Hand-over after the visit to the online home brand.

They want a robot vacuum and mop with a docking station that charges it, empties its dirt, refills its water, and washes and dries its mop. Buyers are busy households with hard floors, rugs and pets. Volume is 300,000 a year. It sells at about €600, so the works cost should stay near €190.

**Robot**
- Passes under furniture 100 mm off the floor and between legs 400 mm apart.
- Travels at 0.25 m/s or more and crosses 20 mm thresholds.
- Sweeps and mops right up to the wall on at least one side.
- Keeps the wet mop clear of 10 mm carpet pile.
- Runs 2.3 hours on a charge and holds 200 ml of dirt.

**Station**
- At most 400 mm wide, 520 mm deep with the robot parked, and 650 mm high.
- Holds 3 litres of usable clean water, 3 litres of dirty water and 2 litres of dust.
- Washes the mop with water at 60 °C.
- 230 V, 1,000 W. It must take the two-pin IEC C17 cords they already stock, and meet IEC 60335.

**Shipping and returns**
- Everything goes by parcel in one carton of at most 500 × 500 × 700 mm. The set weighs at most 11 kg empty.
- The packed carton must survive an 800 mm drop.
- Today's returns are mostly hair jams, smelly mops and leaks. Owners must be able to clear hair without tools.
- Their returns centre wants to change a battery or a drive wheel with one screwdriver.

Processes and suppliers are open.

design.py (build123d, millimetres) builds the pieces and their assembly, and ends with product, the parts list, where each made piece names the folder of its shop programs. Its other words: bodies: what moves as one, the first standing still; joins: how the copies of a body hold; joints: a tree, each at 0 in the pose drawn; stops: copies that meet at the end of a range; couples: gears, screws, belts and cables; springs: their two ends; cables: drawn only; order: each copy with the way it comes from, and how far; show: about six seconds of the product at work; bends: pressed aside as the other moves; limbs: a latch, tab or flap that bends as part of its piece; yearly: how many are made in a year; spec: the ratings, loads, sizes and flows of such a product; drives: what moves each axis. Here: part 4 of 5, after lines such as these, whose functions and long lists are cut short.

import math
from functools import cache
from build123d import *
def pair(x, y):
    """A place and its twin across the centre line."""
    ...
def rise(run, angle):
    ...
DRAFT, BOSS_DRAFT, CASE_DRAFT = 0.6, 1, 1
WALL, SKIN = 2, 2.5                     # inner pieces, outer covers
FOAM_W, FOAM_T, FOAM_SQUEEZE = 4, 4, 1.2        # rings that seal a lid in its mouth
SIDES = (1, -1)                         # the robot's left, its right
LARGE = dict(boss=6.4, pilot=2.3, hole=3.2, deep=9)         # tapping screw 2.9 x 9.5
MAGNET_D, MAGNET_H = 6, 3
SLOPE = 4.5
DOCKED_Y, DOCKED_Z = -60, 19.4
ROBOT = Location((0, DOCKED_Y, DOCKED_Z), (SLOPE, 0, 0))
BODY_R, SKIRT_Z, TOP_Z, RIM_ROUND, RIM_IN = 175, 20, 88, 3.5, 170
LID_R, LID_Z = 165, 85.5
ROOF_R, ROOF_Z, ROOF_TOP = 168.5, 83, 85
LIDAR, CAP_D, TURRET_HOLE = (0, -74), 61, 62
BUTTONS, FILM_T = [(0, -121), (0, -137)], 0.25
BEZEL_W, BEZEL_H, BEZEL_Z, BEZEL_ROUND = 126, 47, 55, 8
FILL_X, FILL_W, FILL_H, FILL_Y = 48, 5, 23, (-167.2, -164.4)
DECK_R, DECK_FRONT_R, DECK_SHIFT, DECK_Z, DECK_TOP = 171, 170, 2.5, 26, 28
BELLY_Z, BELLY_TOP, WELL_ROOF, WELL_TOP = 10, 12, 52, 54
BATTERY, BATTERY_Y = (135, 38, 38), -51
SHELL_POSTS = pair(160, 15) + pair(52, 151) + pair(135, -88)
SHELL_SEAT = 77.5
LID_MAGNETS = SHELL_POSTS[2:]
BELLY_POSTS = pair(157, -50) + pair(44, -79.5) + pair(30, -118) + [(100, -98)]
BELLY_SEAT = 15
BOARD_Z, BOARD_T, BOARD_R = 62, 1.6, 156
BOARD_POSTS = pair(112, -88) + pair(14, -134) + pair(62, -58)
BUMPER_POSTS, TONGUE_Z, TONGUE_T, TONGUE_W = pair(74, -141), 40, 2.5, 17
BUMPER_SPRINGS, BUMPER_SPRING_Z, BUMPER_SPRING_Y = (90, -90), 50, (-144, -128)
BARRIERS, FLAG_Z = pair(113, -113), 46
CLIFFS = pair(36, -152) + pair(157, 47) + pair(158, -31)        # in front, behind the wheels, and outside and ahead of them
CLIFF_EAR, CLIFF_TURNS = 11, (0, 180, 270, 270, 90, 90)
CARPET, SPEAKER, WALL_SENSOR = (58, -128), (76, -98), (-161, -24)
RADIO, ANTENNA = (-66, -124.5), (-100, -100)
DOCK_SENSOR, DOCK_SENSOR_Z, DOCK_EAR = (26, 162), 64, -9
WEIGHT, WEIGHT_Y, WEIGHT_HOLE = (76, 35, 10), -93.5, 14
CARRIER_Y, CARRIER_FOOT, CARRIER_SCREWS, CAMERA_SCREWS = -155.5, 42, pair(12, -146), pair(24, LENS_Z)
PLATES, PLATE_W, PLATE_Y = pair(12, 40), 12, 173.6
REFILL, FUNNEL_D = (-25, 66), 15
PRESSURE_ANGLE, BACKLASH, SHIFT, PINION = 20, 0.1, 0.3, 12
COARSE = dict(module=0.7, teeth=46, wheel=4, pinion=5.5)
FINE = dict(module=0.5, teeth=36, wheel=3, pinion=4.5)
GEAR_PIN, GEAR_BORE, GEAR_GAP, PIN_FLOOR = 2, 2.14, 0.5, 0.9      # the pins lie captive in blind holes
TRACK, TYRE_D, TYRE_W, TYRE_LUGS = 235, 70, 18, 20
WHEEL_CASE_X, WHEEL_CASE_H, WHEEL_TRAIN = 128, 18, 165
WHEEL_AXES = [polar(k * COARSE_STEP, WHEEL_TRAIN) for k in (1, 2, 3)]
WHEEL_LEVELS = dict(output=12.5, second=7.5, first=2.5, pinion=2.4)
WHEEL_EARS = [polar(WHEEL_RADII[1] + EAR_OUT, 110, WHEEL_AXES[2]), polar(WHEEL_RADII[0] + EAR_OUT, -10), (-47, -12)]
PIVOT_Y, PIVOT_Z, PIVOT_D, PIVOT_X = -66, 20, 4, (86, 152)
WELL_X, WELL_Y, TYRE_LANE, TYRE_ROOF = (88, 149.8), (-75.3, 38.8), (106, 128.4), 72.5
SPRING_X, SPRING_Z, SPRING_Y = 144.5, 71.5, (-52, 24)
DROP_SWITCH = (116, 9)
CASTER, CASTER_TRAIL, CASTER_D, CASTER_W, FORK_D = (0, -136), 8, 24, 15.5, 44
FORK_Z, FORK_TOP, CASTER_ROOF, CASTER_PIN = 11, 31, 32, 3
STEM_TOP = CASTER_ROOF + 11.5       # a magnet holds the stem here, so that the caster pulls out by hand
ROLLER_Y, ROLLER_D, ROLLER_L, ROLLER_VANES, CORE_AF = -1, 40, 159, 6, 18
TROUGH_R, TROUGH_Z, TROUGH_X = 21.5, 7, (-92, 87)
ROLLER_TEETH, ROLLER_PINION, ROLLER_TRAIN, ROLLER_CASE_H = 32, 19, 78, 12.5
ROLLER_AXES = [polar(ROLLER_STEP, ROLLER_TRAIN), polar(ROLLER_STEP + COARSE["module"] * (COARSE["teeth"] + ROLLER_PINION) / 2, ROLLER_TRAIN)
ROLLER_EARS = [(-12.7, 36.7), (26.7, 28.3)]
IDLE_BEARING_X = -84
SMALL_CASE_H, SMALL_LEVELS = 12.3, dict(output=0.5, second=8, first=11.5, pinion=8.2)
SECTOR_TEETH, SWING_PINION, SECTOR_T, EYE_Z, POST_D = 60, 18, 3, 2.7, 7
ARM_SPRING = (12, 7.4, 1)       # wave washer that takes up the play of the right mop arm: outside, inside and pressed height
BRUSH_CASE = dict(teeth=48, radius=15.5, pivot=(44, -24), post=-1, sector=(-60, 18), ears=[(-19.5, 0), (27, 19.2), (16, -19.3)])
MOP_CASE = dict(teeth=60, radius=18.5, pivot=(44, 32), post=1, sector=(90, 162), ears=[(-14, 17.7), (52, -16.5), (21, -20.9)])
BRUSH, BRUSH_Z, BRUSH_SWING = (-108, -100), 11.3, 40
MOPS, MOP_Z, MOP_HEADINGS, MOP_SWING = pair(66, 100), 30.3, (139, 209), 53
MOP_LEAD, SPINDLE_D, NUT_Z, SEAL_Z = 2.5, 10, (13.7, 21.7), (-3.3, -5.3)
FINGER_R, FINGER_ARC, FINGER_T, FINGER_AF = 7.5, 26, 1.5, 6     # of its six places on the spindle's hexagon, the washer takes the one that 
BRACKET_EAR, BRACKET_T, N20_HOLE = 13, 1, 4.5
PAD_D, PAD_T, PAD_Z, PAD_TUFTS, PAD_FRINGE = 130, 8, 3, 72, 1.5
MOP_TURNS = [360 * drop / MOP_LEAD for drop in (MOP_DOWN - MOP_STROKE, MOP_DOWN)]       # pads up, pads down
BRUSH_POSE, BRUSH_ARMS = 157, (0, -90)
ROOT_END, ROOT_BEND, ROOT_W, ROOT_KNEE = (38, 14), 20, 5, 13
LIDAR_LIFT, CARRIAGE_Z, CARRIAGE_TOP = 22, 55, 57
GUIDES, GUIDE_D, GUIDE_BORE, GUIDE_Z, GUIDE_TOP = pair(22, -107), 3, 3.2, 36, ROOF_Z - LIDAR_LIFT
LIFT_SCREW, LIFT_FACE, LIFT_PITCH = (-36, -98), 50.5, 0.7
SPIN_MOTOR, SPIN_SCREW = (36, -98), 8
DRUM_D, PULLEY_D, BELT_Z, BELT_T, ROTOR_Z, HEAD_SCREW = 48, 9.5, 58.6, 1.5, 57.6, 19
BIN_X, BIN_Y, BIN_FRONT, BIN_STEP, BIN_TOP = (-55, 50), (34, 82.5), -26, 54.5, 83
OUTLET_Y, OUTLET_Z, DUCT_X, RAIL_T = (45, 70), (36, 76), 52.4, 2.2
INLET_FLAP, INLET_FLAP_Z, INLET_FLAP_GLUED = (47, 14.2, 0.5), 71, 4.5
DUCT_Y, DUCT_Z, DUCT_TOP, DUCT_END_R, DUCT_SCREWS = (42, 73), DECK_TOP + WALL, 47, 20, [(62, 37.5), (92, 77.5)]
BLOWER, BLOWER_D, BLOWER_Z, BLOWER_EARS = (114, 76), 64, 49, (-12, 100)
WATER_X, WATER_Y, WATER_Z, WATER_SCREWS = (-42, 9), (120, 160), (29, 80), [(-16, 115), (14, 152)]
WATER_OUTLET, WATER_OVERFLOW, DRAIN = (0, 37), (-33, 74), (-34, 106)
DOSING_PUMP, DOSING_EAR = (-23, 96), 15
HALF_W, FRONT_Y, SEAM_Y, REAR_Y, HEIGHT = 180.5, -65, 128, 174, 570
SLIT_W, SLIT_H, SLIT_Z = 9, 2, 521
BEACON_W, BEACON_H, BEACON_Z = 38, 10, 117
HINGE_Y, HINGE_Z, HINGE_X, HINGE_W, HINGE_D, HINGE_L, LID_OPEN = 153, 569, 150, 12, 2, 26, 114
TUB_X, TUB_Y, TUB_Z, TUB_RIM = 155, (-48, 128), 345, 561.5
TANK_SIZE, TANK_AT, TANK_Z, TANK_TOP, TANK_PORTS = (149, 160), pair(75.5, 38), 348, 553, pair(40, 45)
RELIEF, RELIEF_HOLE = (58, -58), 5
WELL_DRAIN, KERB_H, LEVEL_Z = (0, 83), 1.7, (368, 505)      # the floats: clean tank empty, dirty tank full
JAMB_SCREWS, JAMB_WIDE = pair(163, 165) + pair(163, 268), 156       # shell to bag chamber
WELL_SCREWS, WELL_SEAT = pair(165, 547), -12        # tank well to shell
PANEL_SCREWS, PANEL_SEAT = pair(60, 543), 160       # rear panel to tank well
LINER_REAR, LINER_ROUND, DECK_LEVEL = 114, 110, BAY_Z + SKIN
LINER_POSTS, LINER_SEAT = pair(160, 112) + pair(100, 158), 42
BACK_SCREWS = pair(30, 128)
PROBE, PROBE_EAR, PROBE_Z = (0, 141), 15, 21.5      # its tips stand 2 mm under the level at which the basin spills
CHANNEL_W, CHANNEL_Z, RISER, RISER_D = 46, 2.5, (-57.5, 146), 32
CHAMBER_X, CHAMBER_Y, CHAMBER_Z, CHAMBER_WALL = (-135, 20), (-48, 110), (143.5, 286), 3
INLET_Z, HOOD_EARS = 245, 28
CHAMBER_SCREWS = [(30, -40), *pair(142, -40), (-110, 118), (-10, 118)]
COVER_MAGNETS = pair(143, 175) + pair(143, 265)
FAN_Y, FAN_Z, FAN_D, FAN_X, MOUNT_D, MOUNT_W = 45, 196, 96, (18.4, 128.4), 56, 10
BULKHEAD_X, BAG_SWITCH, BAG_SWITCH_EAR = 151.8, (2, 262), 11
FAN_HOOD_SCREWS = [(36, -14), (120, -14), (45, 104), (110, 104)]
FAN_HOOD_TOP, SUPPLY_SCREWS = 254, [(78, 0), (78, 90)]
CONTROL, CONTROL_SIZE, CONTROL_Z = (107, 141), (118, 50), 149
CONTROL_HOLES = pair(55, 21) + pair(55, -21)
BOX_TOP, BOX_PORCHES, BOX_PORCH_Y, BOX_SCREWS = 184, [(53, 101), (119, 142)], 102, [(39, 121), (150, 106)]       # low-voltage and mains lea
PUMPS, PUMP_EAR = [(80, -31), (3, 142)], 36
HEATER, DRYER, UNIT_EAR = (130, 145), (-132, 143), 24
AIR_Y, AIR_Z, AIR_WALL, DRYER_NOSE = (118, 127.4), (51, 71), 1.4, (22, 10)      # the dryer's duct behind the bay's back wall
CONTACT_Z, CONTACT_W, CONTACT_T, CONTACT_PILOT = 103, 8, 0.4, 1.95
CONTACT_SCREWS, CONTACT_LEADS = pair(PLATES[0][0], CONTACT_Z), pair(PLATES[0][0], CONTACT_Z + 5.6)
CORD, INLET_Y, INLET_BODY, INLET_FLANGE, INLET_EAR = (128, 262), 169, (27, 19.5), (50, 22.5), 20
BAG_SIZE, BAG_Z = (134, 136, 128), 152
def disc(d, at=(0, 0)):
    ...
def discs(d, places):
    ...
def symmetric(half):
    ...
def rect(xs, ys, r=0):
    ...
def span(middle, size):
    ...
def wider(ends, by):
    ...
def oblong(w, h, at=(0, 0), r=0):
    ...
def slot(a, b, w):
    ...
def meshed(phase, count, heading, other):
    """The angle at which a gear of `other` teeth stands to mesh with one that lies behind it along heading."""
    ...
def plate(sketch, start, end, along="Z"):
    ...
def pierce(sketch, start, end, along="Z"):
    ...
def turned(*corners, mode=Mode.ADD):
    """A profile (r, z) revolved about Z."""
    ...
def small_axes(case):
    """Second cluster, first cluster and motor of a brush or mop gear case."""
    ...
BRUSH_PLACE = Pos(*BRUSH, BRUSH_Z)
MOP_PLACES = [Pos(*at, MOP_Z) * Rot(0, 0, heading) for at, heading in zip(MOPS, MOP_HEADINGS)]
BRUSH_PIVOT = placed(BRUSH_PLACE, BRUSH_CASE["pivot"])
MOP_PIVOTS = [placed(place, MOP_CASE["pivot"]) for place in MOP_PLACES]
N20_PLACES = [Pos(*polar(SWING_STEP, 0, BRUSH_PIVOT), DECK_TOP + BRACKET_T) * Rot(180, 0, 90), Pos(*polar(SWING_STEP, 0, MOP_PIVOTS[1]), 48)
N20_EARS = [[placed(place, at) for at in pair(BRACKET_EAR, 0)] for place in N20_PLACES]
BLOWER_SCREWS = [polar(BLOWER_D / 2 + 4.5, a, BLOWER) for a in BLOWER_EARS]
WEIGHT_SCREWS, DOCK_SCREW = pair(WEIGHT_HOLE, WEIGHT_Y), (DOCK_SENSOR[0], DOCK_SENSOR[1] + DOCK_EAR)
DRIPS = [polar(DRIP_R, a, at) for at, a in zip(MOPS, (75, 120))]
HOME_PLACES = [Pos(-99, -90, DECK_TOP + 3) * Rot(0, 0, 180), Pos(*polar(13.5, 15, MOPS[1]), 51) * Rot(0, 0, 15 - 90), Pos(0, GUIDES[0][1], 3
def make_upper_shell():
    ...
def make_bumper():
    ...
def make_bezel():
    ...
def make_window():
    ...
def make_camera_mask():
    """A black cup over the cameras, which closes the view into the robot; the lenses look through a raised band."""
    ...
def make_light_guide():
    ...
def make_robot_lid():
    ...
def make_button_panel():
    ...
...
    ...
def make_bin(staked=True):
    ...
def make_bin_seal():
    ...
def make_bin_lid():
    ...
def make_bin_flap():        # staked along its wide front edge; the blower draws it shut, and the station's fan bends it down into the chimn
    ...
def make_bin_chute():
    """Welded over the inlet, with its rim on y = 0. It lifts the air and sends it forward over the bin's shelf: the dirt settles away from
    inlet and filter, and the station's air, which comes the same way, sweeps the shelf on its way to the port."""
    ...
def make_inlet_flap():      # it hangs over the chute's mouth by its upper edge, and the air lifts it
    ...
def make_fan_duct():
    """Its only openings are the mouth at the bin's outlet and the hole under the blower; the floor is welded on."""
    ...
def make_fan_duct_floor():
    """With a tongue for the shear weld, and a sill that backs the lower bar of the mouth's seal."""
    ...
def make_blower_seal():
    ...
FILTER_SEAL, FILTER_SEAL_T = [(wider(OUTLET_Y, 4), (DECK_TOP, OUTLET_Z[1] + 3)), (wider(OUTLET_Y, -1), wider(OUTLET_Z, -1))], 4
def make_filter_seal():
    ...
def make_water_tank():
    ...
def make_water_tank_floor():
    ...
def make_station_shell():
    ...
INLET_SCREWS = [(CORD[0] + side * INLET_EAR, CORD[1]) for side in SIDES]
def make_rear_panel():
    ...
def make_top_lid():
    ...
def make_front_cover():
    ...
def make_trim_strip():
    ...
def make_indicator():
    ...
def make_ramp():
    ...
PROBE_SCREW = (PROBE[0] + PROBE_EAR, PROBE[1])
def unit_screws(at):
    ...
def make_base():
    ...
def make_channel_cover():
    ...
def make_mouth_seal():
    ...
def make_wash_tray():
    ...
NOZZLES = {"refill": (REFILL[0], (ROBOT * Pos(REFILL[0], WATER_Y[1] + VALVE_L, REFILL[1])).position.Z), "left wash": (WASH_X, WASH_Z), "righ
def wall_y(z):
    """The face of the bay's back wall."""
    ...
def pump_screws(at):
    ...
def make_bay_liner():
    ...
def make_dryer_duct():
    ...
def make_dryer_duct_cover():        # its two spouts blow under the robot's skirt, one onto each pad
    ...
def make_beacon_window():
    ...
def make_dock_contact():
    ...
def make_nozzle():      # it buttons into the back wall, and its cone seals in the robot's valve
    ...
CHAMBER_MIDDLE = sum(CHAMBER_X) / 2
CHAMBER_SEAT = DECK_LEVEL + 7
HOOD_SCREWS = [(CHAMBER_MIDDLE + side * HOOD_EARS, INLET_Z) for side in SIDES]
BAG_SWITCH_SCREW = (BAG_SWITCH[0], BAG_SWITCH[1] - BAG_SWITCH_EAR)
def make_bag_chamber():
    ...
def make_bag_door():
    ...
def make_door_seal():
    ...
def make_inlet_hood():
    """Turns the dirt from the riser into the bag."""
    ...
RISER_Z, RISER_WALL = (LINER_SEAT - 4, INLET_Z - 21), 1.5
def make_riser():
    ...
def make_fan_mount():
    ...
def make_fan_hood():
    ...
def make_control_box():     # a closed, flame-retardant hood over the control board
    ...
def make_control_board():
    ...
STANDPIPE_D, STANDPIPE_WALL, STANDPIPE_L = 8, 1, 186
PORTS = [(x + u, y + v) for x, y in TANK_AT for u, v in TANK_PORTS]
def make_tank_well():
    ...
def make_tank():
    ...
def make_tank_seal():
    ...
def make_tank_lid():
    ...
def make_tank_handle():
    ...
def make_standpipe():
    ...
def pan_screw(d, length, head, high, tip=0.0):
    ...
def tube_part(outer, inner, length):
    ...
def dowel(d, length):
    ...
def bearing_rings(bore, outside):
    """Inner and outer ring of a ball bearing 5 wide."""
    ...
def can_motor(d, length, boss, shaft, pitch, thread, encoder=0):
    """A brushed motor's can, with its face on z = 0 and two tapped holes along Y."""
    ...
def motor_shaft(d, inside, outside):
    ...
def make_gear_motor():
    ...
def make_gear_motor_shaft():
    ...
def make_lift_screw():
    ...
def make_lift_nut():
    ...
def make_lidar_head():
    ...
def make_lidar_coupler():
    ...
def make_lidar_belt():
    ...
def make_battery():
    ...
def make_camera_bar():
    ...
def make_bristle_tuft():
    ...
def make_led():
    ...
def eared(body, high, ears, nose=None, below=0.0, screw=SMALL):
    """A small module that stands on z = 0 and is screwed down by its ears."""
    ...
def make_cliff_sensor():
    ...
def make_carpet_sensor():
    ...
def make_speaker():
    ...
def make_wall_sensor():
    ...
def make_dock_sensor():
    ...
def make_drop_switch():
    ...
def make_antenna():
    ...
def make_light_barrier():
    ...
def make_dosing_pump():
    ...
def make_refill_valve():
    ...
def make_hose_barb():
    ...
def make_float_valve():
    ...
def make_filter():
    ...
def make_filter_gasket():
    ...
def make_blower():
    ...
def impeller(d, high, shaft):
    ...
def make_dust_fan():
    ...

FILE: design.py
def make_station_pump():
    with BuildPart() as pump:
        plate(disc(24, (0, 13)), -30, 30, "X")
        plate(slot(*pair(PUMP_EAR, 0)[::-1], 10), 0, WALL)
        pierce(discs(LARGE["hole"], pair(PUMP_EAR, 0)), 0, WALL)
    return pump.part


def make_water_heater():
    return eared(oblong(36, 24, r=4), 80, pair(UNIT_EAR, 0), screw=LARGE)


def make_dryer():
    with BuildPart() as dryer:
        add(eared(oblong(38, 26, r=4), 60, pair(UNIT_EAR, 0), screw=LARGE))
        nose, end = (0, sum(AIR_Z) / 2 - LINER_SEAT), AIR_Y[1] - AIR_WALL - 0.5 - DRYER[1]
        plate(oblong(*DRYER_NOSE, nose, 2), -10, end, "Y")       # outlet
        pierce(oblong(*(v - 2 for v in DRYER_NOSE), nose, 1), -10, end, "Y")
    return dryer.part


def make_supply():
    return eared(oblong(70, 80, r=2), 36, [(0, -45), (0, 45)], screw=LARGE)


def make_mains_inlet():     # IEC 60320 C18
    with BuildPart() as inlet:
        plate(oblong(*INLET_FLANGE, r=5) - discs(LARGE["hole"], pair(INLET_EAR, 0)), 0, SKIN)
        plate(oblong(*INLET_BODY, r=2), 0, -19)
        pierce(symmetric([(12.2, -8.2, 1), (12.2, 3.5), (7.5, 8.2)]), 2.5, -15)
        plate([oblong(2, 4, at) for at in pair(7, -2)], -19, -2)
        plate(oblong(23, 15, r=3), -19, -27)        # boot over the terminals
    return inlet.part


def make_level_float():
    with BuildPart() as cage:
        plate(rect((-10, 0), span(0, 16)), *span(0, 30))
    return cage.part


def make_reed_switch():
    with BuildPart() as reed:
        plate(rect((0, 5), span(0, 24)), *span(0, 8))
    return reed.part


def make_water_probe():
    return eared(oblong(10, 8, r=1), 8, [(PROBE_EAR, 0)], discs(1.5, pair(2.5, 0)), LINER_SEAT - PROBE_Z)


def make_bag_switch():
    return eared(oblong(12, 8, r=1), 8, [(0, BAG_SWITCH_EAR)], disc(4), 12)


def make_relief_valve():
    with BuildPart() as valve:
        turned((0, -3.5), (5, -3.5), (5, -2.8), (3.2, -WALL), (RELIEF_HOLE / 2 + 0.1, -WALL), (RELIEF_HOLE / 2 + 0.1, 0), (3.5, 0), (2, 2), (0, 2))
    return valve.part


def make_motor_filter():
    with BuildPart() as foam:
        plate(oblong(46, 40), 0, -4, "X")
    return foam.part


def make_port_socket():
    with BuildPart() as socket:
        turned((2, -18), (3.2, -18), (3.2, -10), (8.5, -10), (8.5, -WALL), (7, -WALL), (7, 0), (8, 0), (6.8, 1.5), (5.2, 1.5), (4.6, 0), (4.6, -7.5), (2, -7.5))
    return socket.part


def make_dust_bag():
    w, deep, high = BAG_SIZE
    back = CHAMBER_Y[1] - 12
    zs = (BAG_Z, BAG_Z + high)
    with BuildPart() as bag:
        plate(rect(span(CHAMBER_MIDDLE, w), zs, 14), back, back - deep, "Y")
        pierce(rect(span(CHAMBER_MIDDLE, w - 2), wider(zs, -1), 13), back - 1.5, back - deep + 1, "Y")
        plate(disc(RISER_D + 10, (CHAMBER_MIDDLE, INLET_Z)), back, back + 7, "Y")      # rubber collar
        pierce(disc(RISER_D + 3, (CHAMBER_MIDDLE, INLET_Z)), back + 7, back - 2, "Y")
    return bag.part


def make_beacon():
    with BuildPart() as beacon:
        plate(oblong(BEACON_W - 4, BEACON_H - 4, (0, BEACON_Z), 2), LINER_REAR + 1.8, LINER_REAR + 12, "Y")
    return beacon.part


def make_o_ring():
    with BuildPart() as ring:
        Torus(SPINDLE_D / 2 + 0.7, 0.75)
    return ring.part


# ---- Places, in the robot's frame unless they are the station's
FLIP, TO_REAR, TO_FRONT, TO_LEFT = Rot(180, 0, 0), Rot(-90, 0, 0), Rot(90, 0, 0), Rot(0, 90, 0)
ACROSS = Plane.YZ.location
ROLLER_AXIS = Pos(0, ROLLER_Y, ROLLER_Z) * ACROSS
ROLLER_PLACE = ROLLER_AXIS * Pos(0, 0, TROUGH_X[1])
GEARBOXES = [(BRUSH_PLACE, BRUSH_CASE), *((place, MOP_CASE) for place in MOP_PLACES)]


def up(places, z):
    return [Pos(*at, z) for at in places]


def down(places, z):
    return [Pos(*at, z) * FLIP for at in places]


def facing(places, y, turn):
    return [Pos(x, y, z) * turn for x, z in places]


def in_wheel(side, at, z, turn=0):
    """A place in the left or right wheel module, with its Z outward."""
    return Pos(side * WHEEL_CASE_X, 0, TYRE_D / 2) * ACROSS * Pos(*at, side * z) * Rot(90 - 90 * side, 0, side * turn)


def in_wheels(at, z, turn=0):
    return [in_wheel(side, at, z, turn) for side in SIDES]


def train_phases(output, heading, wheel):
    """Second cluster, first cluster and pinion."""
    second = meshed(0, output, heading, PINION)
    first = meshed(second, wheel, heading, PINION)
    return second, first, meshed(first, wheel, heading, PINION)


def in_gearboxes(k, z, flip=True):
    return [place * Pos(*small_axes(case)[k], z) * Rot(0, 0, train_phases(case["teeth"], 0, FINE["teeth"])[k]) * Rot(180 * flip, 0, 0) for place, case in GEARBOXES]


WHEEL_PHASES = train_phases(COARSE["teeth"], WHEEL_TRAIN, COARSE["teeth"])
ROLLER_PHASE = meshed(0, ROLLER_TEETH, ROLLER_TRAIN, PINION)
SWING_SHAFTS = [Pos(place.position) * Rot(0, 0, meshed(heading, SECTOR_TEETH, 0, SWING_PINION)) * FLIP for place, heading in zip(N20_PLACES, (0, MOP_HEADINGS[1]))]
SMALL_MOTORS = [place * Pos(*small_axes(case)[2], SMALL_CASE_H + WALL) * FLIP for place, case in GEARBOXES]
ROLLER_MOTOR = ROLLER_PLACE * Pos(*ROLLER_AXES[1]) * Rot(0, 0, ROLLER_TRAIN)
SPIN_PLACE = Pos(*SPIN_MOTOR, CARRIAGE_Z) * Rot(0, 0, SPIN_HEADING)
HEAD_Z = ROTOR_Z + 7
TUFT_PLACES = [Pos(*BRUSH) * Rot(0, 0, BRUSH_POSE + turn) * Pos(*ROOT_END) for turn in BRUSH_ARMS]
CONTACT_Y = wall_y(CONTACT_Z)
TANK_BARBS = [Pos(x, WATER_Y[0] + rise(z - WATER_Z[0] - WALL, DRAFT), z) * TO_FRONT for x, z in (WATER_OUTLET, WATER_OVERFLOW)]
CHUTE_PLACE = Pos(0, BIN_Y[0] - 0.4 + WALL + rise(BIN_TOP, DRAFT), 0) * Rot(DRAFT, 0, 0)      # on the leaning front wall of the bin's lower storey
INLET_FLAP_PLACE = CHUTE_PLACE * Pos(0, -INLET_FLAP[2], INLET_FLAP_Z) * TO_REAR
BAG_SWITCH_PLACE = Pos(BAG_SWITCH[0], CHAMBER_Y[1], BAG_SWITCH[1]) * TO_REAR
FAN_PLACE = Pos(FAN_X[0], FAN_Y, FAN_Z) * TO_LEFT
WASHER_T = 0.8
PIVOT_TOPS = [Pos(*BRUSH_PIVOT, BRUSH_Z + EYE_Z - 0.1) * FLIP, *(Pos(*at, MOP_Z + SMALL_CASE_H + room) for at, room in zip(MOP_PIVOTS, (0, ARM_SPRING[2]))), *up(BUMPER_POSTS, TONGUE_Z + TONGUE_T + 0.2)]


def at_levels(x, top):
    """On the outer side walls of the tanks or their well, which stand at x at that height."""
    return [Pos(side * (x - rise(top - z, 0.5)), TANK_AT[0][1], z) * Rot(0, side * 0.5, 0) * Rot(0, 0, 90 - 90 * side) for side, z in zip(SIDES, LEVEL_Z)]


REED_PLACES = at_levels(TUB_X + WALL, TUB_RIM)


def on_robot(places):
    return [ROBOT * place for place in places]

# Each set of screws: the piece, and where its heads bear
SCREWS = {
    "shell": ("Case screw", on_robot(up(SHELL_POSTS, SHELL_SEAT + WALL))),
    "belly": ("Case screw", on_robot(down(BELLY_POSTS, BELLY_SEAT - WALL))),
    "board": ("Case screw", on_robot(up(BOARD_POSTS, BOARD_Z + BOARD_T))),
    "carrier": ("Case screw", on_robot(up(CARRIER_SCREWS, CARRIER_FOOT + SKIN))),
    "blower": ("Case screw", on_robot(up(BLOWER_SCREWS, BLOWER_Z + WALL))),
    "pivots": ("Case screw", on_robot([place * Pos(0, 0, WASHER_T) for place in PIVOT_TOPS])),
    "dock sensor": ("Case screw", on_robot(up([DOCK_SCREW], DOCK_SENSOR_Z + WALL))),
    "inlet": ("Case screw", facing(INLET_SCREWS, INLET_Y + SKIN, TO_REAR)),
    "weight": ("Weight screw", on_robot(down(WEIGHT_SCREWS, DECK_Z - WEIGHT[2]))),
    "liner": ("Case screw", up(LINER_POSTS, LINER_SEAT + WALL)),
    "wet units": ("Case screw", up(unit_screws(HEATER) + unit_screws(DRYER), LINER_SEAT + WALL)),
    "chamber": ("Case screw", up(CHAMBER_SCREWS, CHAMBER_SEAT + SKIN + 0.03)),
    "inlet hood": ("Case screw", facing(HOOD_SCREWS, CHAMBER_Y[1] + WALL, TO_REAR)),
    "fan hood": ("Case screw", up(FAN_HOOD_SCREWS, CHAMBER_SEAT + WALL)),
    "pumps": ("Case screw", up([s for at in PUMPS for s in pump_screws(at)], CHAMBER_SEAT + WALL)),
    "supply": ("Case screw", up(SUPPLY_SCREWS, FAN_HOOD_TOP + 8 + WALL)),
    "control": ("Case screw", up([(CONTROL[0] + x, CONTROL[1] + y) for x, y in CONTROL_HOLES], CONTROL_Z + BOARD_T)),
    "box": ("Case screw", up(BOX_SCREWS, CHAMBER_SEAT + WALL)),
    "well": ("Case screw", facing(WELL_SCREWS, WELL_SEAT + WALL, TO_REAR)),
    "jambs": ("Case screw", facing(JAMB_SCREWS, 0, TO_FRONT)),
    "rear panel": ("Case screw", facing(PANEL_SCREWS, PANEL_SEAT + WALL, TO_REAR) + facing(BACK_SCREWS, LINER_REAR + 16 + WALL, TO_REAR)),
    **{f"wheel cover {k}": ("Small screw", on_robot([in_wheel(side, at, WHEEL_CASE_H) for at in WHEEL_EARS])) for k, side in enumerate(SIDES, 1)},
    **{f"gear cover {k}": ("Small screw", on_robot([place * ear for ear in up(case["ears"], SMALL_CASE_H)])) for k, (place, case) in enumerate(GEARBOXES, 1)},
    "brackets": ("Small screw", on_robot([ear for ears, place, lift in zip(N20_EARS, N20_PLACES, (0, 0, BRACKET_T)) for ear in up(ears, place.position.Z + lift)])),
    "deck": ("Small screw", on_robot(up(DECK_SCREWS, DECK_TOP + WALL) + up(WATER_SCREWS, WATER_Z[0] + WALL))),
    "sensors": ("Small screw", on_robot(up([(x, y + 8) for x, y in BARRIERS], FLAG_Z - 8 + WALL) + up([(WALL_SENSOR[0], WALL_SENSOR[1] + 16)], 38 + WALL) + up(pair(*DROP_SWITCH), TYRE_ROOF + 5 + WALL))),
    "lidar head": ("Small screw", on_robot(up(pair(HEAD_SCREW - 0.8, LIDAR[1]), HEAD_Z + 1.5))),
    "brush": ("Small screw", on_robot(down([BRUSH], BRUSH_Z - 6.8))),
    "contacts": ("Small screw", facing(CONTACT_SCREWS, CONTACT_Y - CONTACT_T, TO_FRONT)),
    "home sensors": ("Small screw", on_robot([place * Pos(0, DROP_SWITCH[1], WALL) for place in HOME_PLACES[:3]])),
    "roof sensors": ("Small screw", on_robot([place * Pos(0, DROP_SWITCH[1], WALL) for place in HOME_PLACES[3:]])),
    "probe": ("Small screw", up([PROBE_SCREW], LINER_SEAT + WALL)),
    "bag switch": ("Small screw", facing([BAG_SWITCH_SCREW], CHAMBER_Y[1] + WALL, TO_REAR)),
    "roller cover": ("Long screw", on_robot([ROLLER_PLACE * ear for ear in up(ROLLER_EARS, ROLLER_CASE_H)])),
    **{f"wheel motor {k}": ("Motor screw M2.5", on_robot([in_wheel(side, at, WALL) for at in WHEEL_MOTOR_SCREWS])) for k, side in enumerate(SIDES, 1)},
    "roller motor": ("Motor screw M2.5", on_robot([ROLLER_PLACE * at for at in up(ROLLER_MOTOR_SCREWS, WALL)])),
    **{f"small motor {k}": ("Motor screw M3", on_robot([place * at for at in up(motor_holes((0, 0), 0, 17), WALL)])) for k, place in enumerate(SMALL_MOTORS, 1)},
    **{f"gear motor {k}": ("Motor screw M1.6", on_robot([place * at for at in up(pair(N20_HOLE, 0), BRACKET_T)])) for k, place in enumerate(N20_PLACES, 1)},
    "spin motor": ("Lidar screw", on_robot(up(SPIN_SCREWS, CARRIAGE_TOP))),
    "camera": ("Camera screw", on_robot(facing(CAMERA_SCREWS, CARRIER_Y + SKIN, TO_REAR))),
    **{f"spindle {k}": ("Stop screw", on_robot(up([at], SPINDLE_Z + SPINDLE_L + FINGER_T))) for k, at in enumerate(MOPS, 1)},
}


def screw_places(piece):
    return [place for name, places in SCREWS.values() if name == piece for place in places]


def copies_of(piece, places):
    return [place * piece for place in places]


def in_robot(piece, places):
    return copies_of(piece, on_robot(places))


if __name__ == "__main__":
    ring_686, ring_688, ring_6801, ring_6802 = bearing_rings(6, 13), bearing_rings(8, 16), bearing_rings(12, 21), bearing_rings(15, 24)
    rings_6802 = [*(place * Pos(0, 0, SMALL_CASE_H) for place in MOP_PLACES), Pos(*LIDAR, ROTOR_Z)]
    assembly = Compound(children=[
        Location() * make_base(),  # Base-1
        Location() * make_station_shell(),  # Station shell-1
        Location() * make_rear_panel(),  # Rear panel-1
        Location() * make_top_lid(),  # Top lid-1
        Location() * make_front_cover(),  # Front cover-1
        Location() * make_trim_strip(),  # Trim strip-1
        Location() * make_indicator(),  # Indicator lens-1
        Location() * make_ramp(),  # Ramp-1
        Location() * make_bay_liner(),  # Bay liner-1
        Location() * make_beacon_window(),  # Beacon window-1
        Location() * make_beacon(),  # Beacon-1
        Location() * make_channel_cover(),  # Channel cover-1
        ROBOT * Pos(0, 0, 6.5) * make_mouth_seal(),  # Mouth seal-1
        ROBOT * make_wash_tray(),  # Wash tray-1
        *copies_of(make_dock_contact(), [Pos(x, CONTACT_Y, CONTACT_Z) for x, _ in PLATES]),  # Dock contact
        *copies_of(make_nozzle(), [Pos(x, wall_y(z), z) * TO_FRONT for x, z in NOZZLES.values()]),  # Nozzle
        Pos(*HEATER, LINER_SEAT) * make_water_heater(),  # Water heater-1
        Pos(*DRYER, LINER_SEAT) * make_dryer(),  # Dryer-1
        Location() * make_dryer_duct(),  # Dryer duct-1
        Location() * make_dryer_duct_cover(),  # Dryer duct cover-1
        Pos(*PROBE, LINER_SEAT) * make_water_probe(),  # Water probe-1
        Pos(*RISER, RISER_Z[0]) * make_riser(),  # Riser-1
        Location() * make_inlet_hood(),  # Inlet hood-1
        Location() * make_bag_chamber(),  # Bag chamber-1
        Location() * make_bag_door(),  # Bag door-1
        Pos(0, CHAMBER_Y[0] - WALL + FOAM_T, 0) * TO_FRONT * make_door_seal(),  # Door seal-1
        Location() * make_dust_bag(),  # Dust bag-1
        BAG_SWITCH_PLACE * make_bag_switch(),  # Bag switch-1
        Pos(CHAMBER_X[1] - CHAMBER_WALL - rise(FAN_Y - CHAMBER_Y[0] + WALL, DRAFT), FAN_Y, FAN_Z) * Rot(0, 0, DRAFT) * make_motor_filter(),  # Motor filter-1
        FAN_PLACE * make_dust_fan(),  # Dust fan-1
        FAN_PLACE * Pos(0, 0, 16) * impeller(84, 14, 19.9),  # Dust fan impeller-1
        *copies_of(make_fan_mount(), [FAN_PLACE, FAN_PLACE * Pos(0, 0, FAN_X[1] - FAN_X[0]) * FLIP]),  # Fan mount
        Location() * make_fan_hood(),  # Fan hood-1
        Pos(SUPPLY_SCREWS[0][0], FAN_Y, FAN_HOOD_TOP + 8) * make_supply(),  # Power supply-1
        Pos(*CONTROL, CONTROL_Z) * make_control_board(),  # Control board-1
        Location() * make_control_box(),  # Control box-1
        Pos(*PUMPS[0], CHAMBER_SEAT) * make_station_pump(),  # Wash pump-1
        Pos(*PUMPS[1], CHAMBER_SEAT) * make_station_pump(),  # Air pump-1
        Pos(CORD[0], INLET_Y, CORD[1]) * TO_REAR * make_mains_inlet(),  # Mains inlet-1
        Location() * make_tank_well(),  # Tank well-1
        *copies_of(make_port_socket(), up([*PORTS, WELL_DRAIN], TUB_Z)),  # Port socket
        *copies_of(make_tank(), up(TANK_AT, TANK_Z)),  # Tank
        *copies_of(make_tank_lid(), up(TANK_AT, TANK_TOP)),  # Tank lid
        *copies_of(make_tank_seal(), up(TANK_AT, TANK_TOP - FOAM_T)),  # Tank seal
        *copies_of(make_tank_handle(), up(TANK_AT, TANK_TOP + WALL)),  # Tank handle
        *copies_of(make_relief_valve(), [place * Pos(*RELIEF) for place in up(TANK_AT, TANK_TOP + WALL)]),  # Relief valve
        *copies_of(make_level_float(), at_levels(TANK_AT[0][0] + TANK_SIZE[0] / 2 - WALL, TANK_TOP)),  # Level float
        *copies_of(make_reed_switch(), REED_PLACES),  # Reed switch
        Pos(*PORTS[0], TANK_Z + 1) * tube_part(8.8, 3, 9),  # Tank valve-1
        *copies_of(make_standpipe(), up(PORTS[1:], TANK_Z + 1)),  # Standpipe
        Pos(*PORTS[3], TANK_Z + 1 + STANDPIPE_L) * make_float_valve(),  # Float valve-1
        *copies_of(dowel(HINGE_D, HINGE_L), [Pos(side * (HINGE_X - HINGE_L / 2), HINGE_Y, HINGE_Z) * Rot(0, 90 * side, 0) for side in SIDES]),  # Hinge pin
        *copies_of(tube_part(MAGNET_D, 0, MAGNET_H), [*facing(COVER_MAGNETS, CHAMBER_Y[0] - 4, TO_FRONT), *facing(COVER_MAGNETS, CHAMBER_Y[0] - 4, TO_REAR), *on_robot(down(LID_MAGNETS, LID_Z - 0.55) + up([CASTER], STEM_TOP))]),  # Magnet
        *copies_of(make_led(), [Pos(0, FRONT_Y + 10.5, SLIT_Z) * TO_FRONT, *on_robot(facing(pair(FILL_X, BEZEL_Z), CARRIER_Y + SKIN + 1, TO_FRONT))]),  # LED

        ROBOT * make_chassis(),  # Chassis-1
        ROBOT * make_bottom_cover(),  # Bottom cover-1
        ROBOT * make_upper_shell(),  # Upper shell-1
        ROBOT * make_robot_lid(),  # Robot lid-1
        ROBOT * make_button_panel(),  # Button panel-1
        ROBOT * Pos(0, 0, TOP_Z - FILM_T) * make_panel_film(),  # Panel film-1
        ROBOT * Pos(0, WEIGHT_Y, DECK_Z - WEIGHT[2] / 2) * make_counterweight(),  # Counterweight-1
        ROBOT * make_bumper(),  # Bumper-1
        ROBOT * make_bezel(),  # Bezel-1
        ROBOT * make_window(),  # Window-1
        *in_robot(make_light_guide(), [Pos(x, 0, z) for x, z in pair(FILL_X, BEZEL_Z)]),  # Light guide
        *in_robot(make_bumper_spring(), [Pos(x, BUMPER_SPRING_Y[0], BUMPER_SPRING_Z) * TO_REAR for x in BUMPER_SPRINGS]),  # Bumper spring
        *in_robot(tube_part(9, 3.2, WASHER_T), PIVOT_TOPS[:2]),  # Pivot washer
        *in_robot(tube_part(12, 3.2, WASHER_T), PIVOT_TOPS[2:]),  # Penny washer
        ROBOT * Pos(*MOP_PIVOTS[1], MOP_Z + SMALL_CASE_H) * tube_part(*ARM_SPRING),  # Wave washer-1
        ROBOT * make_camera_carrier(),  # Camera carrier-1
        ROBOT * make_camera_bar(),  # Camera bar-1
        ROBOT * make_camera_mask(),  # Camera mask-1
        ROBOT * Pos(0, 0, BOARD_Z) * make_main_board(),  # Main board-1
        ROBOT * Pos(0, BATTERY_Y, BELLY_TOP + BATTERY[2] / 2) * make_battery(),  # Battery-1
        ROBOT * Pos(-18, BATTERY_Y, WELL_ROOF - 3) * make_battery_pad(),  # Battery pad-1
        *in_robot(make_charging_plate(), facing(PLATES, PLATE_Y, TO_REAR)),  # Charging plate
        *in_robot(make_cliff_sensor(), [Pos(*at, DECK_TOP) * Rot(0, 0, turn) for at, turn in zip(CLIFFS, CLIFF_TURNS)]),  # Cliff sensor
        ROBOT * Pos(*CARPET, DECK_TOP) * make_carpet_sensor(),  # Carpet sensor-1
        ROBOT * Pos(*WALL_SENSOR, 38) * make_wall_sensor(),  # Wall sensor-1
        ROBOT * Pos(*DOCK_SENSOR, DOCK_SENSOR_Z) * make_dock_sensor(),  # Dock sensor-1
        *in_robot(make_light_barrier(), up(BARRIERS, FLAG_Z - 8)),  # Light barrier
        *in_robot(make_drop_switch(), up(pair(DROP_SWITCH[0], 0), TYRE_ROOF + 5)),  # Drop sensor
        *in_robot(make_drop_switch(), HOME_PLACES),  # Home sensor
        ROBOT * Pos(*ANTENNA, ROOF_Z) * make_antenna(),  # Antenna-1
        ROBOT * Pos(*SPEAKER, DECK_TOP) * make_speaker(),  # Speaker-1

        ROBOT * in_wheel(1, (0, 0), 0) * make_left_wheel_case(),  # Left wheel case-1
        ROBOT * in_wheel(1, (0, 0), 0) * make_left_wheel_cover(),  # Left wheel cover-1
        ROBOT * in_wheel(-1, (0, 0), 0) * FLIP * make_right_wheel_case(),  # Right wheel case-1
        ROBOT * in_wheel(-1, (0, 0), 0) * FLIP * make_right_wheel_cover(),  # Right wheel cover-1
        *in_robot(make_wheel_hub(), in_wheels((0, 0), TRACK / 2 - WHEEL_CASE_X)),  # Wheel hub
        *in_robot(make_tyre(), in_wheels((0, 0), TRACK / 2 - WHEEL_CASE_X)),  # Tyre
        *in_robot(make_axle(), in_wheels((0, 0), 0)),  # Axle
        *in_robot(ring_686[0], in_wheels((0, 0), -3)),  # Axle bearing inner
        *in_robot(ring_686[1], in_wheels((0, 0), -3)),  # Axle bearing outer
        *in_robot(make_wheel_gear(), in_wheels((0, 0), WHEEL_LEVELS["output"])),  # Wheel gear
        *in_robot(make_steel_cluster(), in_wheels(WHEEL_AXES[0], WHEEL_LEVELS["second"], WHEEL_PHASES[0])),  # Steel cluster
        *in_robot(make_coarse_cluster(), [*in_wheels(WHEEL_AXES[1], WHEEL_LEVELS["first"], WHEEL_PHASES[1]), ROLLER_PLACE * Pos(*ROLLER_AXES[0], ROLLER_CASE_H - GEAR_GAP) * Rot(0, 0, ROLLER_PHASE) * FLIP]),  # Coarse cluster
        *in_robot(dowel(GEAR_PIN, 18), in_wheels(WHEEL_AXES[0], PIN_FLOOR) + in_wheels(WHEEL_AXES[1], PIN_FLOOR)),  # Wheel gear pin
        *in_robot(make_wheel_pinion(), in_wheels(WHEEL_AXES[2], WHEEL_LEVELS["pinion"], WHEEL_PHASES[2])),  # Wheel pinion
        *in_robot(can_motor(27.7, 32.6, 10, 2.3, 16, 2.5, 6), in_wheels(WHEEL_AXES[2], 0, WHEEL_TRAIN)),  # Wheel motor
        *in_robot(motor_shaft(2.3, 29.5, 8), in_wheels(WHEEL_AXES[2], 0)),  # Wheel motor shaft
        *in_robot(dowel(PIVOT_D, PIVOT_X[1] - PIVOT_X[0]), [Pos(side * PIVOT_X[0], PIVOT_Y, PIVOT_Z) * Rot(0, 90 * side, 0) for side in SIDES]),  # Pivot pin
        *in_robot(make_wheel_spring(), [Pos(side * SPRING_X, SPRING_Y[0], SPRING_Z) * TO_REAR for side in SIDES]),  # Wheel spring
        ROBOT * Pos(*CASTER) * make_caster_fork(),  # Caster fork-1
        ROBOT * Pos(CASTER[0], CASTER[1] + CASTER_TRAIL, CASTER_D / 2) * TO_LEFT * make_caster_wheel(),  # Caster wheel-1
        ROBOT * Pos(-10, CASTER[1] + CASTER_TRAIL, CASTER_D / 2) * TO_LEFT * dowel(CASTER_PIN, 20),  # Caster axle-1
        ROBOT * Pos(*CASTER, CASTER_D + 2.5) * make_caster_stem(),  # Caster stem-1

        ROBOT * make_roller_housing(),  # Roller housing-1
        ROBOT * Pos(0, ROLLER_Y) * make_roller_guard(),  # Roller guard-1
        ROBOT * Pos(0, ROLLER_Y) * ACROSS * make_guard_lip(),  # Guard lip-1
        ROBOT * make_bellows(),  # Bellows-1
        ROBOT * ROLLER_AXIS * make_roller_core(),  # Roller core-1
        ROBOT * ROLLER_AXIS * FLIP * make_roller_sleeve(),  # Roller sleeve-1
        ROBOT * ROLLER_AXIS * Pos(0, 0, ROLLER_L / 2) * make_drive_plug(),  # Drive plug-1
        ROBOT * ROLLER_AXIS * FLIP * Pos(0, 0, ROLLER_L / 2) * make_idle_plug(),  # Idle plug-1
        ROBOT * ROLLER_AXIS * Pos(0, 0, IDLE_BEARING_X - 5) * ring_688[0],  # Idle bearing inner-1
        ROBOT * ROLLER_AXIS * Pos(0, 0, IDLE_BEARING_X - 5) * ring_688[1],  # Idle bearing outer-1
        ROBOT * ROLLER_PLACE * make_roller_case(),  # Roller case-1
        ROBOT * ROLLER_PLACE * make_roller_cover(),  # Roller cover-1
        ROBOT * ROLLER_PLACE * Pos(0, 0, WALL + GEAR_GAP) * make_roller_gear(),  # Roller gear-1
        ROBOT * ROLLER_PLACE * Pos(0, 0, -3) * ring_6801[0],  # Drive bearing inner-1
        ROBOT * ROLLER_PLACE * Pos(0, 0, -3) * ring_6801[1],  # Drive bearing outer-1
        ROBOT * ROLLER_PLACE * Pos(*ROLLER_AXES[0], PIN_FLOOR + 0.4) * dowel(GEAR_PIN, 12),  # Roller gear pin-1
        ROBOT * ROLLER_PLACE * Pos(*ROLLER_AXES[1], 7.8) * Rot(0, 0, meshed(ROLLER_PHASE, COARSE["teeth"], ROLLER_TRAIN, ROLLER_PINION)) * make_roller_pinion(),  # Roller pinion-1
        ROBOT * ROLLER_MOTOR * can_motor(27.7, 32.6, 10, 2.3, 16, 2.5),  # Roller motor-1
        ROBOT * ROLLER_MOTOR * motor_shaft(2.3, 29.5, 12),  # Roller motor shaft-1

        ROBOT * BRUSH_PLACE * make_brush_arm(),  # Brush arm-1
        ROBOT * BRUSH_PLACE * make_brush_cover(),  # Brush cover-1
        ROBOT * BRUSH_PLACE * make_brush_gear(),  # Brush gear-1
        ROBOT * Pos(*BRUSH) * Rot(0, 0, BRUSH_POSE) * make_side_brush(),  # Side brush-1
        *in_robot(make_bristle_tuft(), TUFT_PLACES),  # Bristle tuft
        *in_robot(make_mop_case(), MOP_PLACES),  # Mop case
        *in_robot(make_mop_cover(), MOP_PLACES),  # Mop cover
        ROBOT * MOP_PLACES[0] * make_left_mop_gear(),  # Left mop gear-1
        ROBOT * MOP_PLACES[1] * make_right_mop_gear(),  # Right mop gear-1
        *in_robot(make_o_ring(), up(MOPS, MOP_Z + sum(SEAL_Z) / 2)),  # Spindle seal
        ROBOT * Pos(*MOPS[0], SPINDLE_Z) * make_left_mop_spindle(),  # Left mop spindle-1
        ROBOT * Pos(*MOPS[1], SPINDLE_Z) * make_right_mop_spindle(),  # Right mop spindle-1
        *in_robot(make_stop_washer(), up(MOPS, SPINDLE_Z + SPINDLE_L)),  # Stop washer
        *in_robot(make_mop_disc(), up(MOPS, SPINDLE_Z)),  # Mop disc
        *in_robot(tube_part(4, 0, 2), up(MOPS, SPINDLE_Z + SOCKET_DEEP - 2)),  # Mop magnet
        *in_robot(make_mop_pad(), up(MOPS, PAD_Z)),  # Mop pad
        *in_robot(ring_6802[0], rings_6802),  # Thin bearing inner
        *in_robot(ring_6802[1], rings_6802),  # Thin bearing outer
        *in_robot(make_fine_cluster(), in_gearboxes(0, SMALL_LEVELS["second"]) + in_gearboxes(1, SMALL_LEVELS["first"])),  # Fine cluster
        *in_robot(dowel(GEAR_PIN, 14), [pin for k in (0, 1) for pin in in_gearboxes(k, PIN_FLOOR - WALL + 0.2, False)]),  # Fine gear pin
        *in_robot(make_fine_pinion(), in_gearboxes(2, SMALL_LEVELS["pinion"], False)),  # Fine pinion
        *in_robot(can_motor(24.4, 30.8, 6.4, 2, 17, 3), SMALL_MOTORS),  # Small motor
        *in_robot(motor_shaft(2, 27.7, 6.5), SMALL_MOTORS),  # Small motor shaft
        *in_robot(make_motor_bracket(), N20_PLACES),  # Motor bracket
        *in_robot(make_gear_motor(), N20_PLACES[:2]),  # Swing motor
        *in_robot(make_gear_motor_shaft(), SWING_SHAFTS),  # Swing motor shaft
        *in_robot(make_swing_pinion(), [place * Pos(0, 0, 3.3) for place in SWING_SHAFTS]),  # Swing pinion

        ROBOT * N20_PLACES[2] * make_gear_motor(),  # Lift motor-1

        ROBOT * N20_PLACES[2] * make_lift_screw(),  # Lift screw-1
        ROBOT * Pos(*LIFT_SCREW, CARRIAGE_Z + 5.8) * make_lift_nut(),  # Lift nut-1
        *in_robot(dowel(GUIDE_D, 55), up(GUIDES, DECK_TOP + 2)),  # Guide rod
        ROBOT * make_lidar_carriage(),  # Lidar carriage-1
        ROBOT * Pos(*LIDAR, ROTOR_Z) * make_lidar_rotor(),  # Lidar rotor-1
        ROBOT * Pos(*LIDAR, HEAD_Z) * make_lidar_head(),  # Lidar head-1
        ROBOT * Pos(*LIDAR, CARRIAGE_Z + 0.3) * make_lidar_coupler(),  # Lidar coupler-1
        ROBOT * SPIN_PLACE * can_motor(24.4, 12.3, 6.2, 2, 2 * SPIN_SCREW, 1.6),  # Spin motor-1
        ROBOT * SPIN_PLACE * motor_shaft(2, 9.2, 5.8),  # Spin motor shaft-1
        ROBOT * Pos(*SPIN_MOTOR, BELT_Z - 0.85) * make_lidar_pulley(),  # Lidar pulley-1
        ROBOT * make_lidar_belt(),  # Lidar belt-1
        ROBOT * Pos(*LIDAR, CAP_Z) * make_lidar_cap(),  # Lidar cap-1

        ROBOT * make_bin(),  # Bin-1
        ROBOT * make_bin_lid(),  # Bin lid-1
        ROBOT * Pos(0, 0, BIN_TOP - FOAM_T) * make_bin_seal(),  # Bin seal-1
        ROBOT * Pos(0, 0, DECK_TOP - 1) * make_bin_flap(),  # Bin flap-1
        ROBOT * CHUTE_PLACE * make_bin_chute(),  # Bin chute-1
        ROBOT * INLET_FLAP_PLACE * make_inlet_flap(),  # Inlet flap-1
        ROBOT * make_filter(),  # Filter-1
        ROBOT * make_filter_gasket(),  # Filter gasket-1
        ROBOT * Pos(DUCT_X - FILTER_SEAL_T, 0, 0) * ACROSS * make_filter_seal(),  # Filter seal-1
        ROBOT * make_fan_duct(),  # Fan duct-1
        ROBOT * make_fan_duct_floor(),  # Fan duct floor-1
        ROBOT * Pos(*BLOWER, DUCT_TOP) * make_blower_seal(),  # Blower seal-1
        ROBOT * Pos(*BLOWER, BLOWER_Z) * make_blower(),  # Blower-1
        ROBOT * Pos(*BLOWER, BLOWER_Z + 5) * impeller(50, 12, 8.9),  # Blower impeller-1
        ROBOT * make_water_tank(),  # Water tank-1
        ROBOT * make_water_tank_floor(),  # Water tank floor-1
        ROBOT * Pos(REFILL[0], WATER_Y[1] - 0.3, REFILL[1]) * TO_REAR * make_refill_valve(),  # Refill valve-1
        *in_robot(make_hose_barb(), TANK_BARBS + up([*DRIPS, DRAIN], DECK_TOP)),  # Hose barb
        ROBOT * Pos(*DOSING_PUMP, DECK_TOP) * make_dosing_pump(),  # Dosing pump-1

        *copies_of(pan_screw(2.9, 9.5, 5.5, 2.4, 2.3), screw_places("Case screw")),  # Case screw
        *copies_of(pan_screw(2.9, 16, 5.5, 2.4, 2.3), screw_places("Weight screw")),  # Weight screw
        *copies_of(pan_screw(2.2, 6.5, 4.2, 1.8, 1.8), screw_places("Small screw")),  # Small screw
        *copies_of(pan_screw(2.2, 19, 4.2, 1.8, 1.8), screw_places("Long screw")),  # Long screw
        *copies_of(pan_screw(2.5, 5, 5, 2.1), screw_places("Motor screw M2.5")),  # Motor screw M2.5
        *copies_of(pan_screw(3, 5, 5.6, 2.4), screw_places("Motor screw M3")),  # Motor screw M3
        *copies_of(pan_screw(1.6, 3, 3.2, 1.3), screw_places("Motor screw M1.6")),  # Motor screw M1.6
        *copies_of(pan_screw(1.6, 4, 3.2, 1.3), screw_places("Lidar screw")),  # Lidar screw
        *copies_of(pan_screw(2, 5, 4, 1.6), screw_places("Camera screw")),  # Camera screw
        *copies_of(pan_screw(4, 6, 8, 3.1), screw_places("Stop screw")),  # Stop screw
    ])


# ---- The product
def at(x, y, z):
    """A point of the robot, as it stands in the station."""
    return [round(v, 3) for v in (ROBOT * Pos(x, y, z)).position]


def way(x, y, z):
    return [round(v, 5) for v in (Rot(SLOPE, 0, 0) * Pos(x, y, z)).position]


def n(name, *numbers):
    return [f"{name}-{k}" for k in numbers or (1,)]


def ones(*names):
    return [f"{name}-1" for name in names]


def each(k, *names):
    return [f"{name}-{k}" for name in names]


def screws(*sets):
    names, count = {}, {}
    for key, (piece, places) in SCREWS.items():
        first = count.get(piece, 0)
        names[key], count[piece] = n(piece, *range(first + 1, first + len(places) + 1)), first + len(places)
    return [name for key in sets for name in names[key]]


def made(material, finish, *names, **more):
    return {name: {"folder": name.lower().replace(" ", "_"), "material": material, "finish": finish, **more} for name in names}


def unit(sold_as, finish, material, parts, **more):
    """A bought unit: each of its parts with its grams. What more is said holds for the first."""
    return {name: {"bought": sold_as, "finish": finish, "material": material, "grams": grams, **(more if k == 0 else {})} for k, (name, grams) in enumerate(parts.items())}


def thread(male, d, pitch, start, end):
    return {"male": male, "d": d, "pitch": pitch, "from": list(start), "to": list(end)}


def tapped(d, pitch, places, deep):
    return [thread(False, d, pitch, (*hole, 0), (*hole, -deep)) for hole in places]


WHITE, BLACK, GREY, DARK, IVORY = "#f5f5f6 plastic", "#17171a plastic", "#9aa0a8 plastic", "#45484d plastic", "#eee9da plastic"
UP, DOWN, LEFT, RIGHT, REAR, FRONT = way(0, 0, 1), way(0, 0, -1), way(1, 0, 0), way(-1, 0, 0), way(0, 1, 0), way(0, -1, 0)
ABOVE, BELOW, BEHIND, AHEAD = [0, 0, 1], [0, 0, -1], [0, 1, 0], [0, -1, 0]
HANDS = {1: "left", 2: "right"}
UNDOCK, RAMP_RUN = 420, DOCKED_Z / math.sin(math.radians(SLOPE))
LIFT_TURN = math.floor(360 * LIDAR_LIFT / LIFT_PITCH)
PADS_UP = {f"{hand} mop lift": MOP_TURNS[0] for hand in HANDS.values()}
ON_FLOOR = {**PADS_UP, "undock.slide": UNDOCK, "undock.turn": SLOPE}

PIECES = {
    **made("ABS", WHITE, "Station shell", "Rear panel", "Front cover", "Upper shell", "Robot lid", "Bumper", "Tank well", "Tank", "Tank lid", "Bag door"),
    **made("ABS", "#c9cbce plastic", "Tank handle", "Bag chamber", "Inlet hood"),
    **made("PC-ABS V0", "#dcdddf plastic", "Bay liner"),
    **made("PC-ABS V0", DARK, "Fan hood", "Control box", "Dryer duct", "Dryer duct cover"),
    **made("ABS", "#8e9196 paint", "Top lid"),
    **made("ABS", "#c4c7cc paint", "Trim strip", "Lidar cap"),
    **made("ABS", GREY, "Base", "Ramp", "Channel cover"),
    **made("ABS", BLACK, "Chassis", "Bottom cover", "Lidar carriage", "Roller housing", "Fan duct", "Fan duct floor", "Wheel hub", "Roller core", "Drive plug", "Idle plug"),
    **made("ABS", DARK, "Roller guard", "Mop disc"),
    **made("ABS", "clear", "Bin", set=True),
    **made("ABS", "clear", "Bin lid", "Bin chute"),
    **made("PC", BLACK, "Bezel", "Camera mask", "Beacon window"),
    **made("PC", "#2c2d33 plastic", "Button panel", "Panel film"),
    **made("PC", "dark smoked clear", "Window"),
    **made("PC", "#e6e6e6 plastic", "Light guide"),
    **made("PC", "#b4b6ba plastic", "Indicator lens"),
    **made("PP", GREY, "Wash tray"),
    **made("PP", "#e8ecee plastic", "Water tank", "Water tank floor"),
    **made("ABS", "#e8ecee plastic", "Standpipe"),
    **made("PVC", GREY, "Riser"),
    **made("PA6-GF30", DARK, "Left wheel case", "Left wheel cover", "Right wheel case", "Right wheel cover", "Roller case", "Roller cover", "Brush cover", "Mop case", "Mop cover"),
    **made("PA6-GF30", WHITE, "Brush arm"),
    **made("acetal (POM)", IVORY, "Coarse cluster", "Fine cluster", "Roller gear", "Brush gear"),
    **made("sintered steel", "blackened steel", "Steel cluster", "Wheel gear"),
    **made("acetal (POM)", IVORY, "Left mop gear", "Right mop gear", threads=[thread(False, SPINDLE_D, MOP_LEAD, (0, 0, NUT_Z[0]), (0, 0, NUT_Z[1]))]),
    **made("acetal (POM)", BLACK, "Caster fork", "Lidar rotor"),
    **made("PA6", IVORY, "Wheel pinion", "Roller pinion", "Fine pinion", "Swing pinion"),
    **made("PA6", BLACK, "Caster wheel"),
    **made("rubber NR", "black rubber", "Tyre", "Fan mount", "Guard lip", "Inlet flap"),
    **made("TPE", "black rubber", "Side brush"),
    **made("TPE", "#d2492a plastic", "Roller sleeve"),
    **made("silicone", "#8a8d92 plastic", "Bellows", "Bin flap", "Nozzle"),
    **made("foam", "#2a2a2a plastic", "Battery pad", "Blower seal", "Filter seal", "Mouth seal", "Bin seal", "Door seal", "Tank seal"),
    **made("felt", "#77787a plastic", "Mop pad"),
    **made("aluminium A380", "black paint", "Camera carrier"),
    **made("cold-heading steel C10C", "zinc steel", "Axle", "Caster stem"),
    **made("stainless steel 430", "stainless steel", "Left mop spindle", "Right mop spindle", threads=[thread(True, SPINDLE_D, MOP_LEAD, (0, 0, SPINDLE_L - SPINDLE_THREAD), (0, 0, SPINDLE_L)), thread(False, 4, 0.7, (0, 0, SPIGOT_TOP), (0, 0, SPIGOT_TOP - 7))]),
    **made("spring steel", "steel", "Wheel spring", "Bumper spring"),
    **made("galvanised steel DX51D", "zinc steel", "Motor bracket", "Stop washer"),
    **made("mild steel S235", "zinc steel", "Counterweight"),
    **made("brass C260", "nickel", "Charging plate"),
    **made("phosphor bronze", "nickel", "Dock contact", flexible=True),
    **made("acetal (POM)", IVORY, "Lidar pulley"),
    **made("FR4", "green", "Main board", "Control board"),
    # The machine screws carry a locking patch, and the ball bearings are sealed on both sides
    **{name: {"bought": sold_as} for name, sold_as in {
        "Case screw": "TAPPING 2.9x9.5", "Weight screw": "TAPPING 2.9x16", "Small screw": "TAPPING 2.2x6.5", "Long screw": "TAPPING 2.2x19", "Motor screw M2.5": "ISO7045 M2.5x5", "Motor screw M3": "ISO7045 M3x5",
        "Motor screw M1.6": "ISO7045 M1.6x3", "Lidar screw": "ISO7045 M1.6x4", "Camera screw": "ISO7045 M2x5", "Stop screw": "ISO7045 M4x6",
        "Wheel gear pin": "ISO2338 2x18", "Fine gear pin": "ISO2338 2x14", "Roller gear pin": "ISO2338 2x12",
        "Magnet": "MAGNET 6x3", "Mop magnet": "MAGNET 4x2", "LED": "LED 3", "Spindle seal": "ORING 10x1.5", "Lift nut": "INSERT M4x6",
        "Axle bearing inner": "BEARING 686", "Axle bearing outer": "BEARING 686", "Idle bearing inner": "BEARING 688", "Idle bearing outer": "BEARING 688",
        "Drive bearing inner": "BEARING 6801", "Drive bearing outer": "BEARING 6801", "Thin bearing inner": "BEARING 6802", "Thin bearing outer": "BEARING 6802"}.items()},
    **unit("knurled pin 2 x 26", "stainless steel", "stainless steel", {"Hinge pin": 0.6}),
    **unit("knurled pin 4 x 66", "stainless steel", "stainless steel", {"Pivot pin": 6.5}),
    **unit("knurled pin 3 x 20", "stainless steel", "stainless steel", {"Caster axle": 1.1}),
    **unit("ground shaft 3 x 55", "stainless steel", "stainless steel", {"Guide rod": 3}),
    **unit("wide washer ISO 7093 M3", "zinc steel", "steel", {"Pivot washer": 0.35}),
    **unit("penny washer 3.2 x 12 x 0.8", "zinc steel", "steel", {"Penny washer": 0.65}),
    **unit("wave washer 7.4 x 12 x 0.3, 40 N at 1 mm", "steel", "spring steel", {"Wave washer": 0.2}),
    **unit("mains socket IEC 60320 C18, 250 V 10 A, screw flange, with insulating boot", BLACK, "PA6", {"Mains inlet": 12}),
    **unit("DC motor RS-360 14.4 V 8 W with Hall encoder and knurled shaft", "steel", "steel", {"Wheel motor": 61, "Wheel motor shaft": 1.2}, threads=tapped(2.5, 0.45, motor_holes((0, 0), 0, 16), 3.5)),
    **unit("DC motor RS-360 14.4 V 12 W with knurled shaft", "steel", "steel", {"Roller motor": 57, "Roller motor shaft": 1.3}, threads=tapped(2.5, 0.45, motor_holes((0, 0), 0, 16), 3.5)),
    **unit("DC motor RK-370 14.4 V 4 W with knurled shaft", "steel", "steel", {"Small motor": 49, "Small motor shaft": 0.8}, threads=tapped(3, 0.5, motor_holes((0, 0), 0, 17), 3.5)),
    **unit("DC motor RF-300 5 V 0.4 W with knurled shaft", "steel", "steel", {"Spin motor": 21, "Spin motor shaft": 0.4}, threads=tapped(1.6, 0.35, motor_holes((0, 0), 0, 2 * SPIN_SCREW), 3.5)),
    **unit("N20 gear motor 12 V 1 W 298:1 with slip clutch 0.11 N m", "brass", "steel", {"Swing motor": 9, "Swing motor shaft": 1}, threads=tapped(1.6, 0.35, pair(N20_HOLE, 0), 3)),
    **unit("N20 gear motor 12 V 1 W 30:1 with M4 spindle", "brass", "steel", {"Lift motor": 9}, threads=tapped(1.6, 0.35, pair(N20_HOLE, 0), 3)),
    **unit("N20 gear motor 12 V 1 W 30:1 with M4 spindle", "steel", "steel", {"Lift screw": 3}, threads=[thread(True, 4, LIFT_PITCH, (0, 0, 1.5), (0, 0, ROOF_Z - 0.4 - LIFT_FACE))]),
    **unit("brushless blower motor 14.4 V 55 W 20 kPa with impeller and driver", WHITE, "PBT", {"Blower": 188, "Blower impeller": 7}),
    **unit("time-of-flight lidar core 5 V 1 W with code-ring sensor and inductive coupler", BLACK, "PC", {"Lidar head": 32, "Lidar coupler": 5}),
    **unit("bristle tuft, nylon filaments 0.2 x 40 with a fused foot", "#2a2a2a plastic", "PA6", {"Bristle tuft": 0.15}, flexible=True),
    **unit("square rubber belt 1.5 mm", "black rubber", "rubber", {"Lidar belt": 0.5}),
    **unit("lithium-ion battery pack 14.4 V 5200 mAh, 8 cells 18650, with protection, fuse, thermistor and lead with JST VH plug", "#2b6fc4 plastic", "PVC", {"Battery": 400}),
    **unit("camera module 3.3 V 1 W: two infrared cameras, colour camera and dot projector", "#2a2a2e plastic", "aluminium", {"Camera bar": 18}, threads=[thread(False, 2, 0.4, (x, CARRIER_Y, z), (x, CARRIER_Y - 4, z)) for x, z in CAMERA_SCREWS]),
    **unit("infrared cliff sensor 3.3 V", BLACK, "PC", {"Cliff sensor": 3}),
    **unit("ultrasonic carpet sensor 3.3 V", BLACK, "PC", {"Carpet sensor": 6}),
    **unit("infrared wall sensor 3.3 V", BLACK, "PC", {"Wall sensor": 4}),
    **unit("infrared transceiver 3.3 V", BLACK, "PC", {"Dock sensor": 3}),
    **unit("slotted light barrier 3.3 V", BLACK, "PC", {"Light barrier": 1}),
    **unit("reflex light barrier 3.3 V", BLACK, "PC", {"Drop sensor": 1}),
    **unit("reflex position sensor 3.3 V", BLACK, "PC", {"Home sensor": 1}),
    **unit("self-adhesive 2.4 GHz antenna with U.FL lead", BLACK, "PET", {"Antenna": 0.6}),
    **unit("speaker 8 ohm 1 W", BLACK, "steel", {"Speaker": 9}),
    **unit("peristaltic pump 5 V 1 W with two outlets", DARK, "PP", {"Dosing pump": 35}),
    **unit("non-return valve 8 mm with funnel mouth, button-in", "#8a8d92 plastic", "silicone", {"Refill valve": 1}),
    **unit("hose grommet with barb, 3 mm", "black rubber", "rubber EPDM", {"Hose barb": 0.2}),
    **unit("float shut-off valve for 8 mm tube", WHITE, "ABS", {"Float valve": 4}),
    **unit("pleated filter E11 with mesh pre-filter and foam gasket", "#f0f0ea plastic", "PP", {"Filter": 18}),
    **unit("pleated filter E11 with mesh pre-filter and foam gasket", "#2a2a2a plastic", "foam", {"Filter gasket": 0.3}),
    **unit("vacuum motor 230 V 650 W, double insulated, with thermal cut-out", "steel", "steel", {"Dust fan": 770, "Dust fan impeller": 40}),
    **unit("enclosed power supply 230 V to 20 V 100 W with fuse", BLACK, "PC V0", {"Power supply": 250}),
    **unit("diaphragm water pump 20 V 5 W with changeover valve and locking hose couplings", DARK, "PP", {"Wash pump": 85}),
    **unit("diaphragm air pump 20 V 5 W", DARK, "PP", {"Air pump": 70}),
    **unit("flow heater 230 V 850 W, double insulated, with two outlets, locking hose couplings, thermostat and thermal fuse", DARK, "PPS", {"Water heater": 130}),
    **unit("warm-air blower 20 V 35 W with PTC heater, thermostat and thermal fuse", DARK, "PBT", {"Dryer": 70}),
    **unit("infrared beacon and receiver 3.3 V", BLACK, "PC", {"Beacon": 4}),
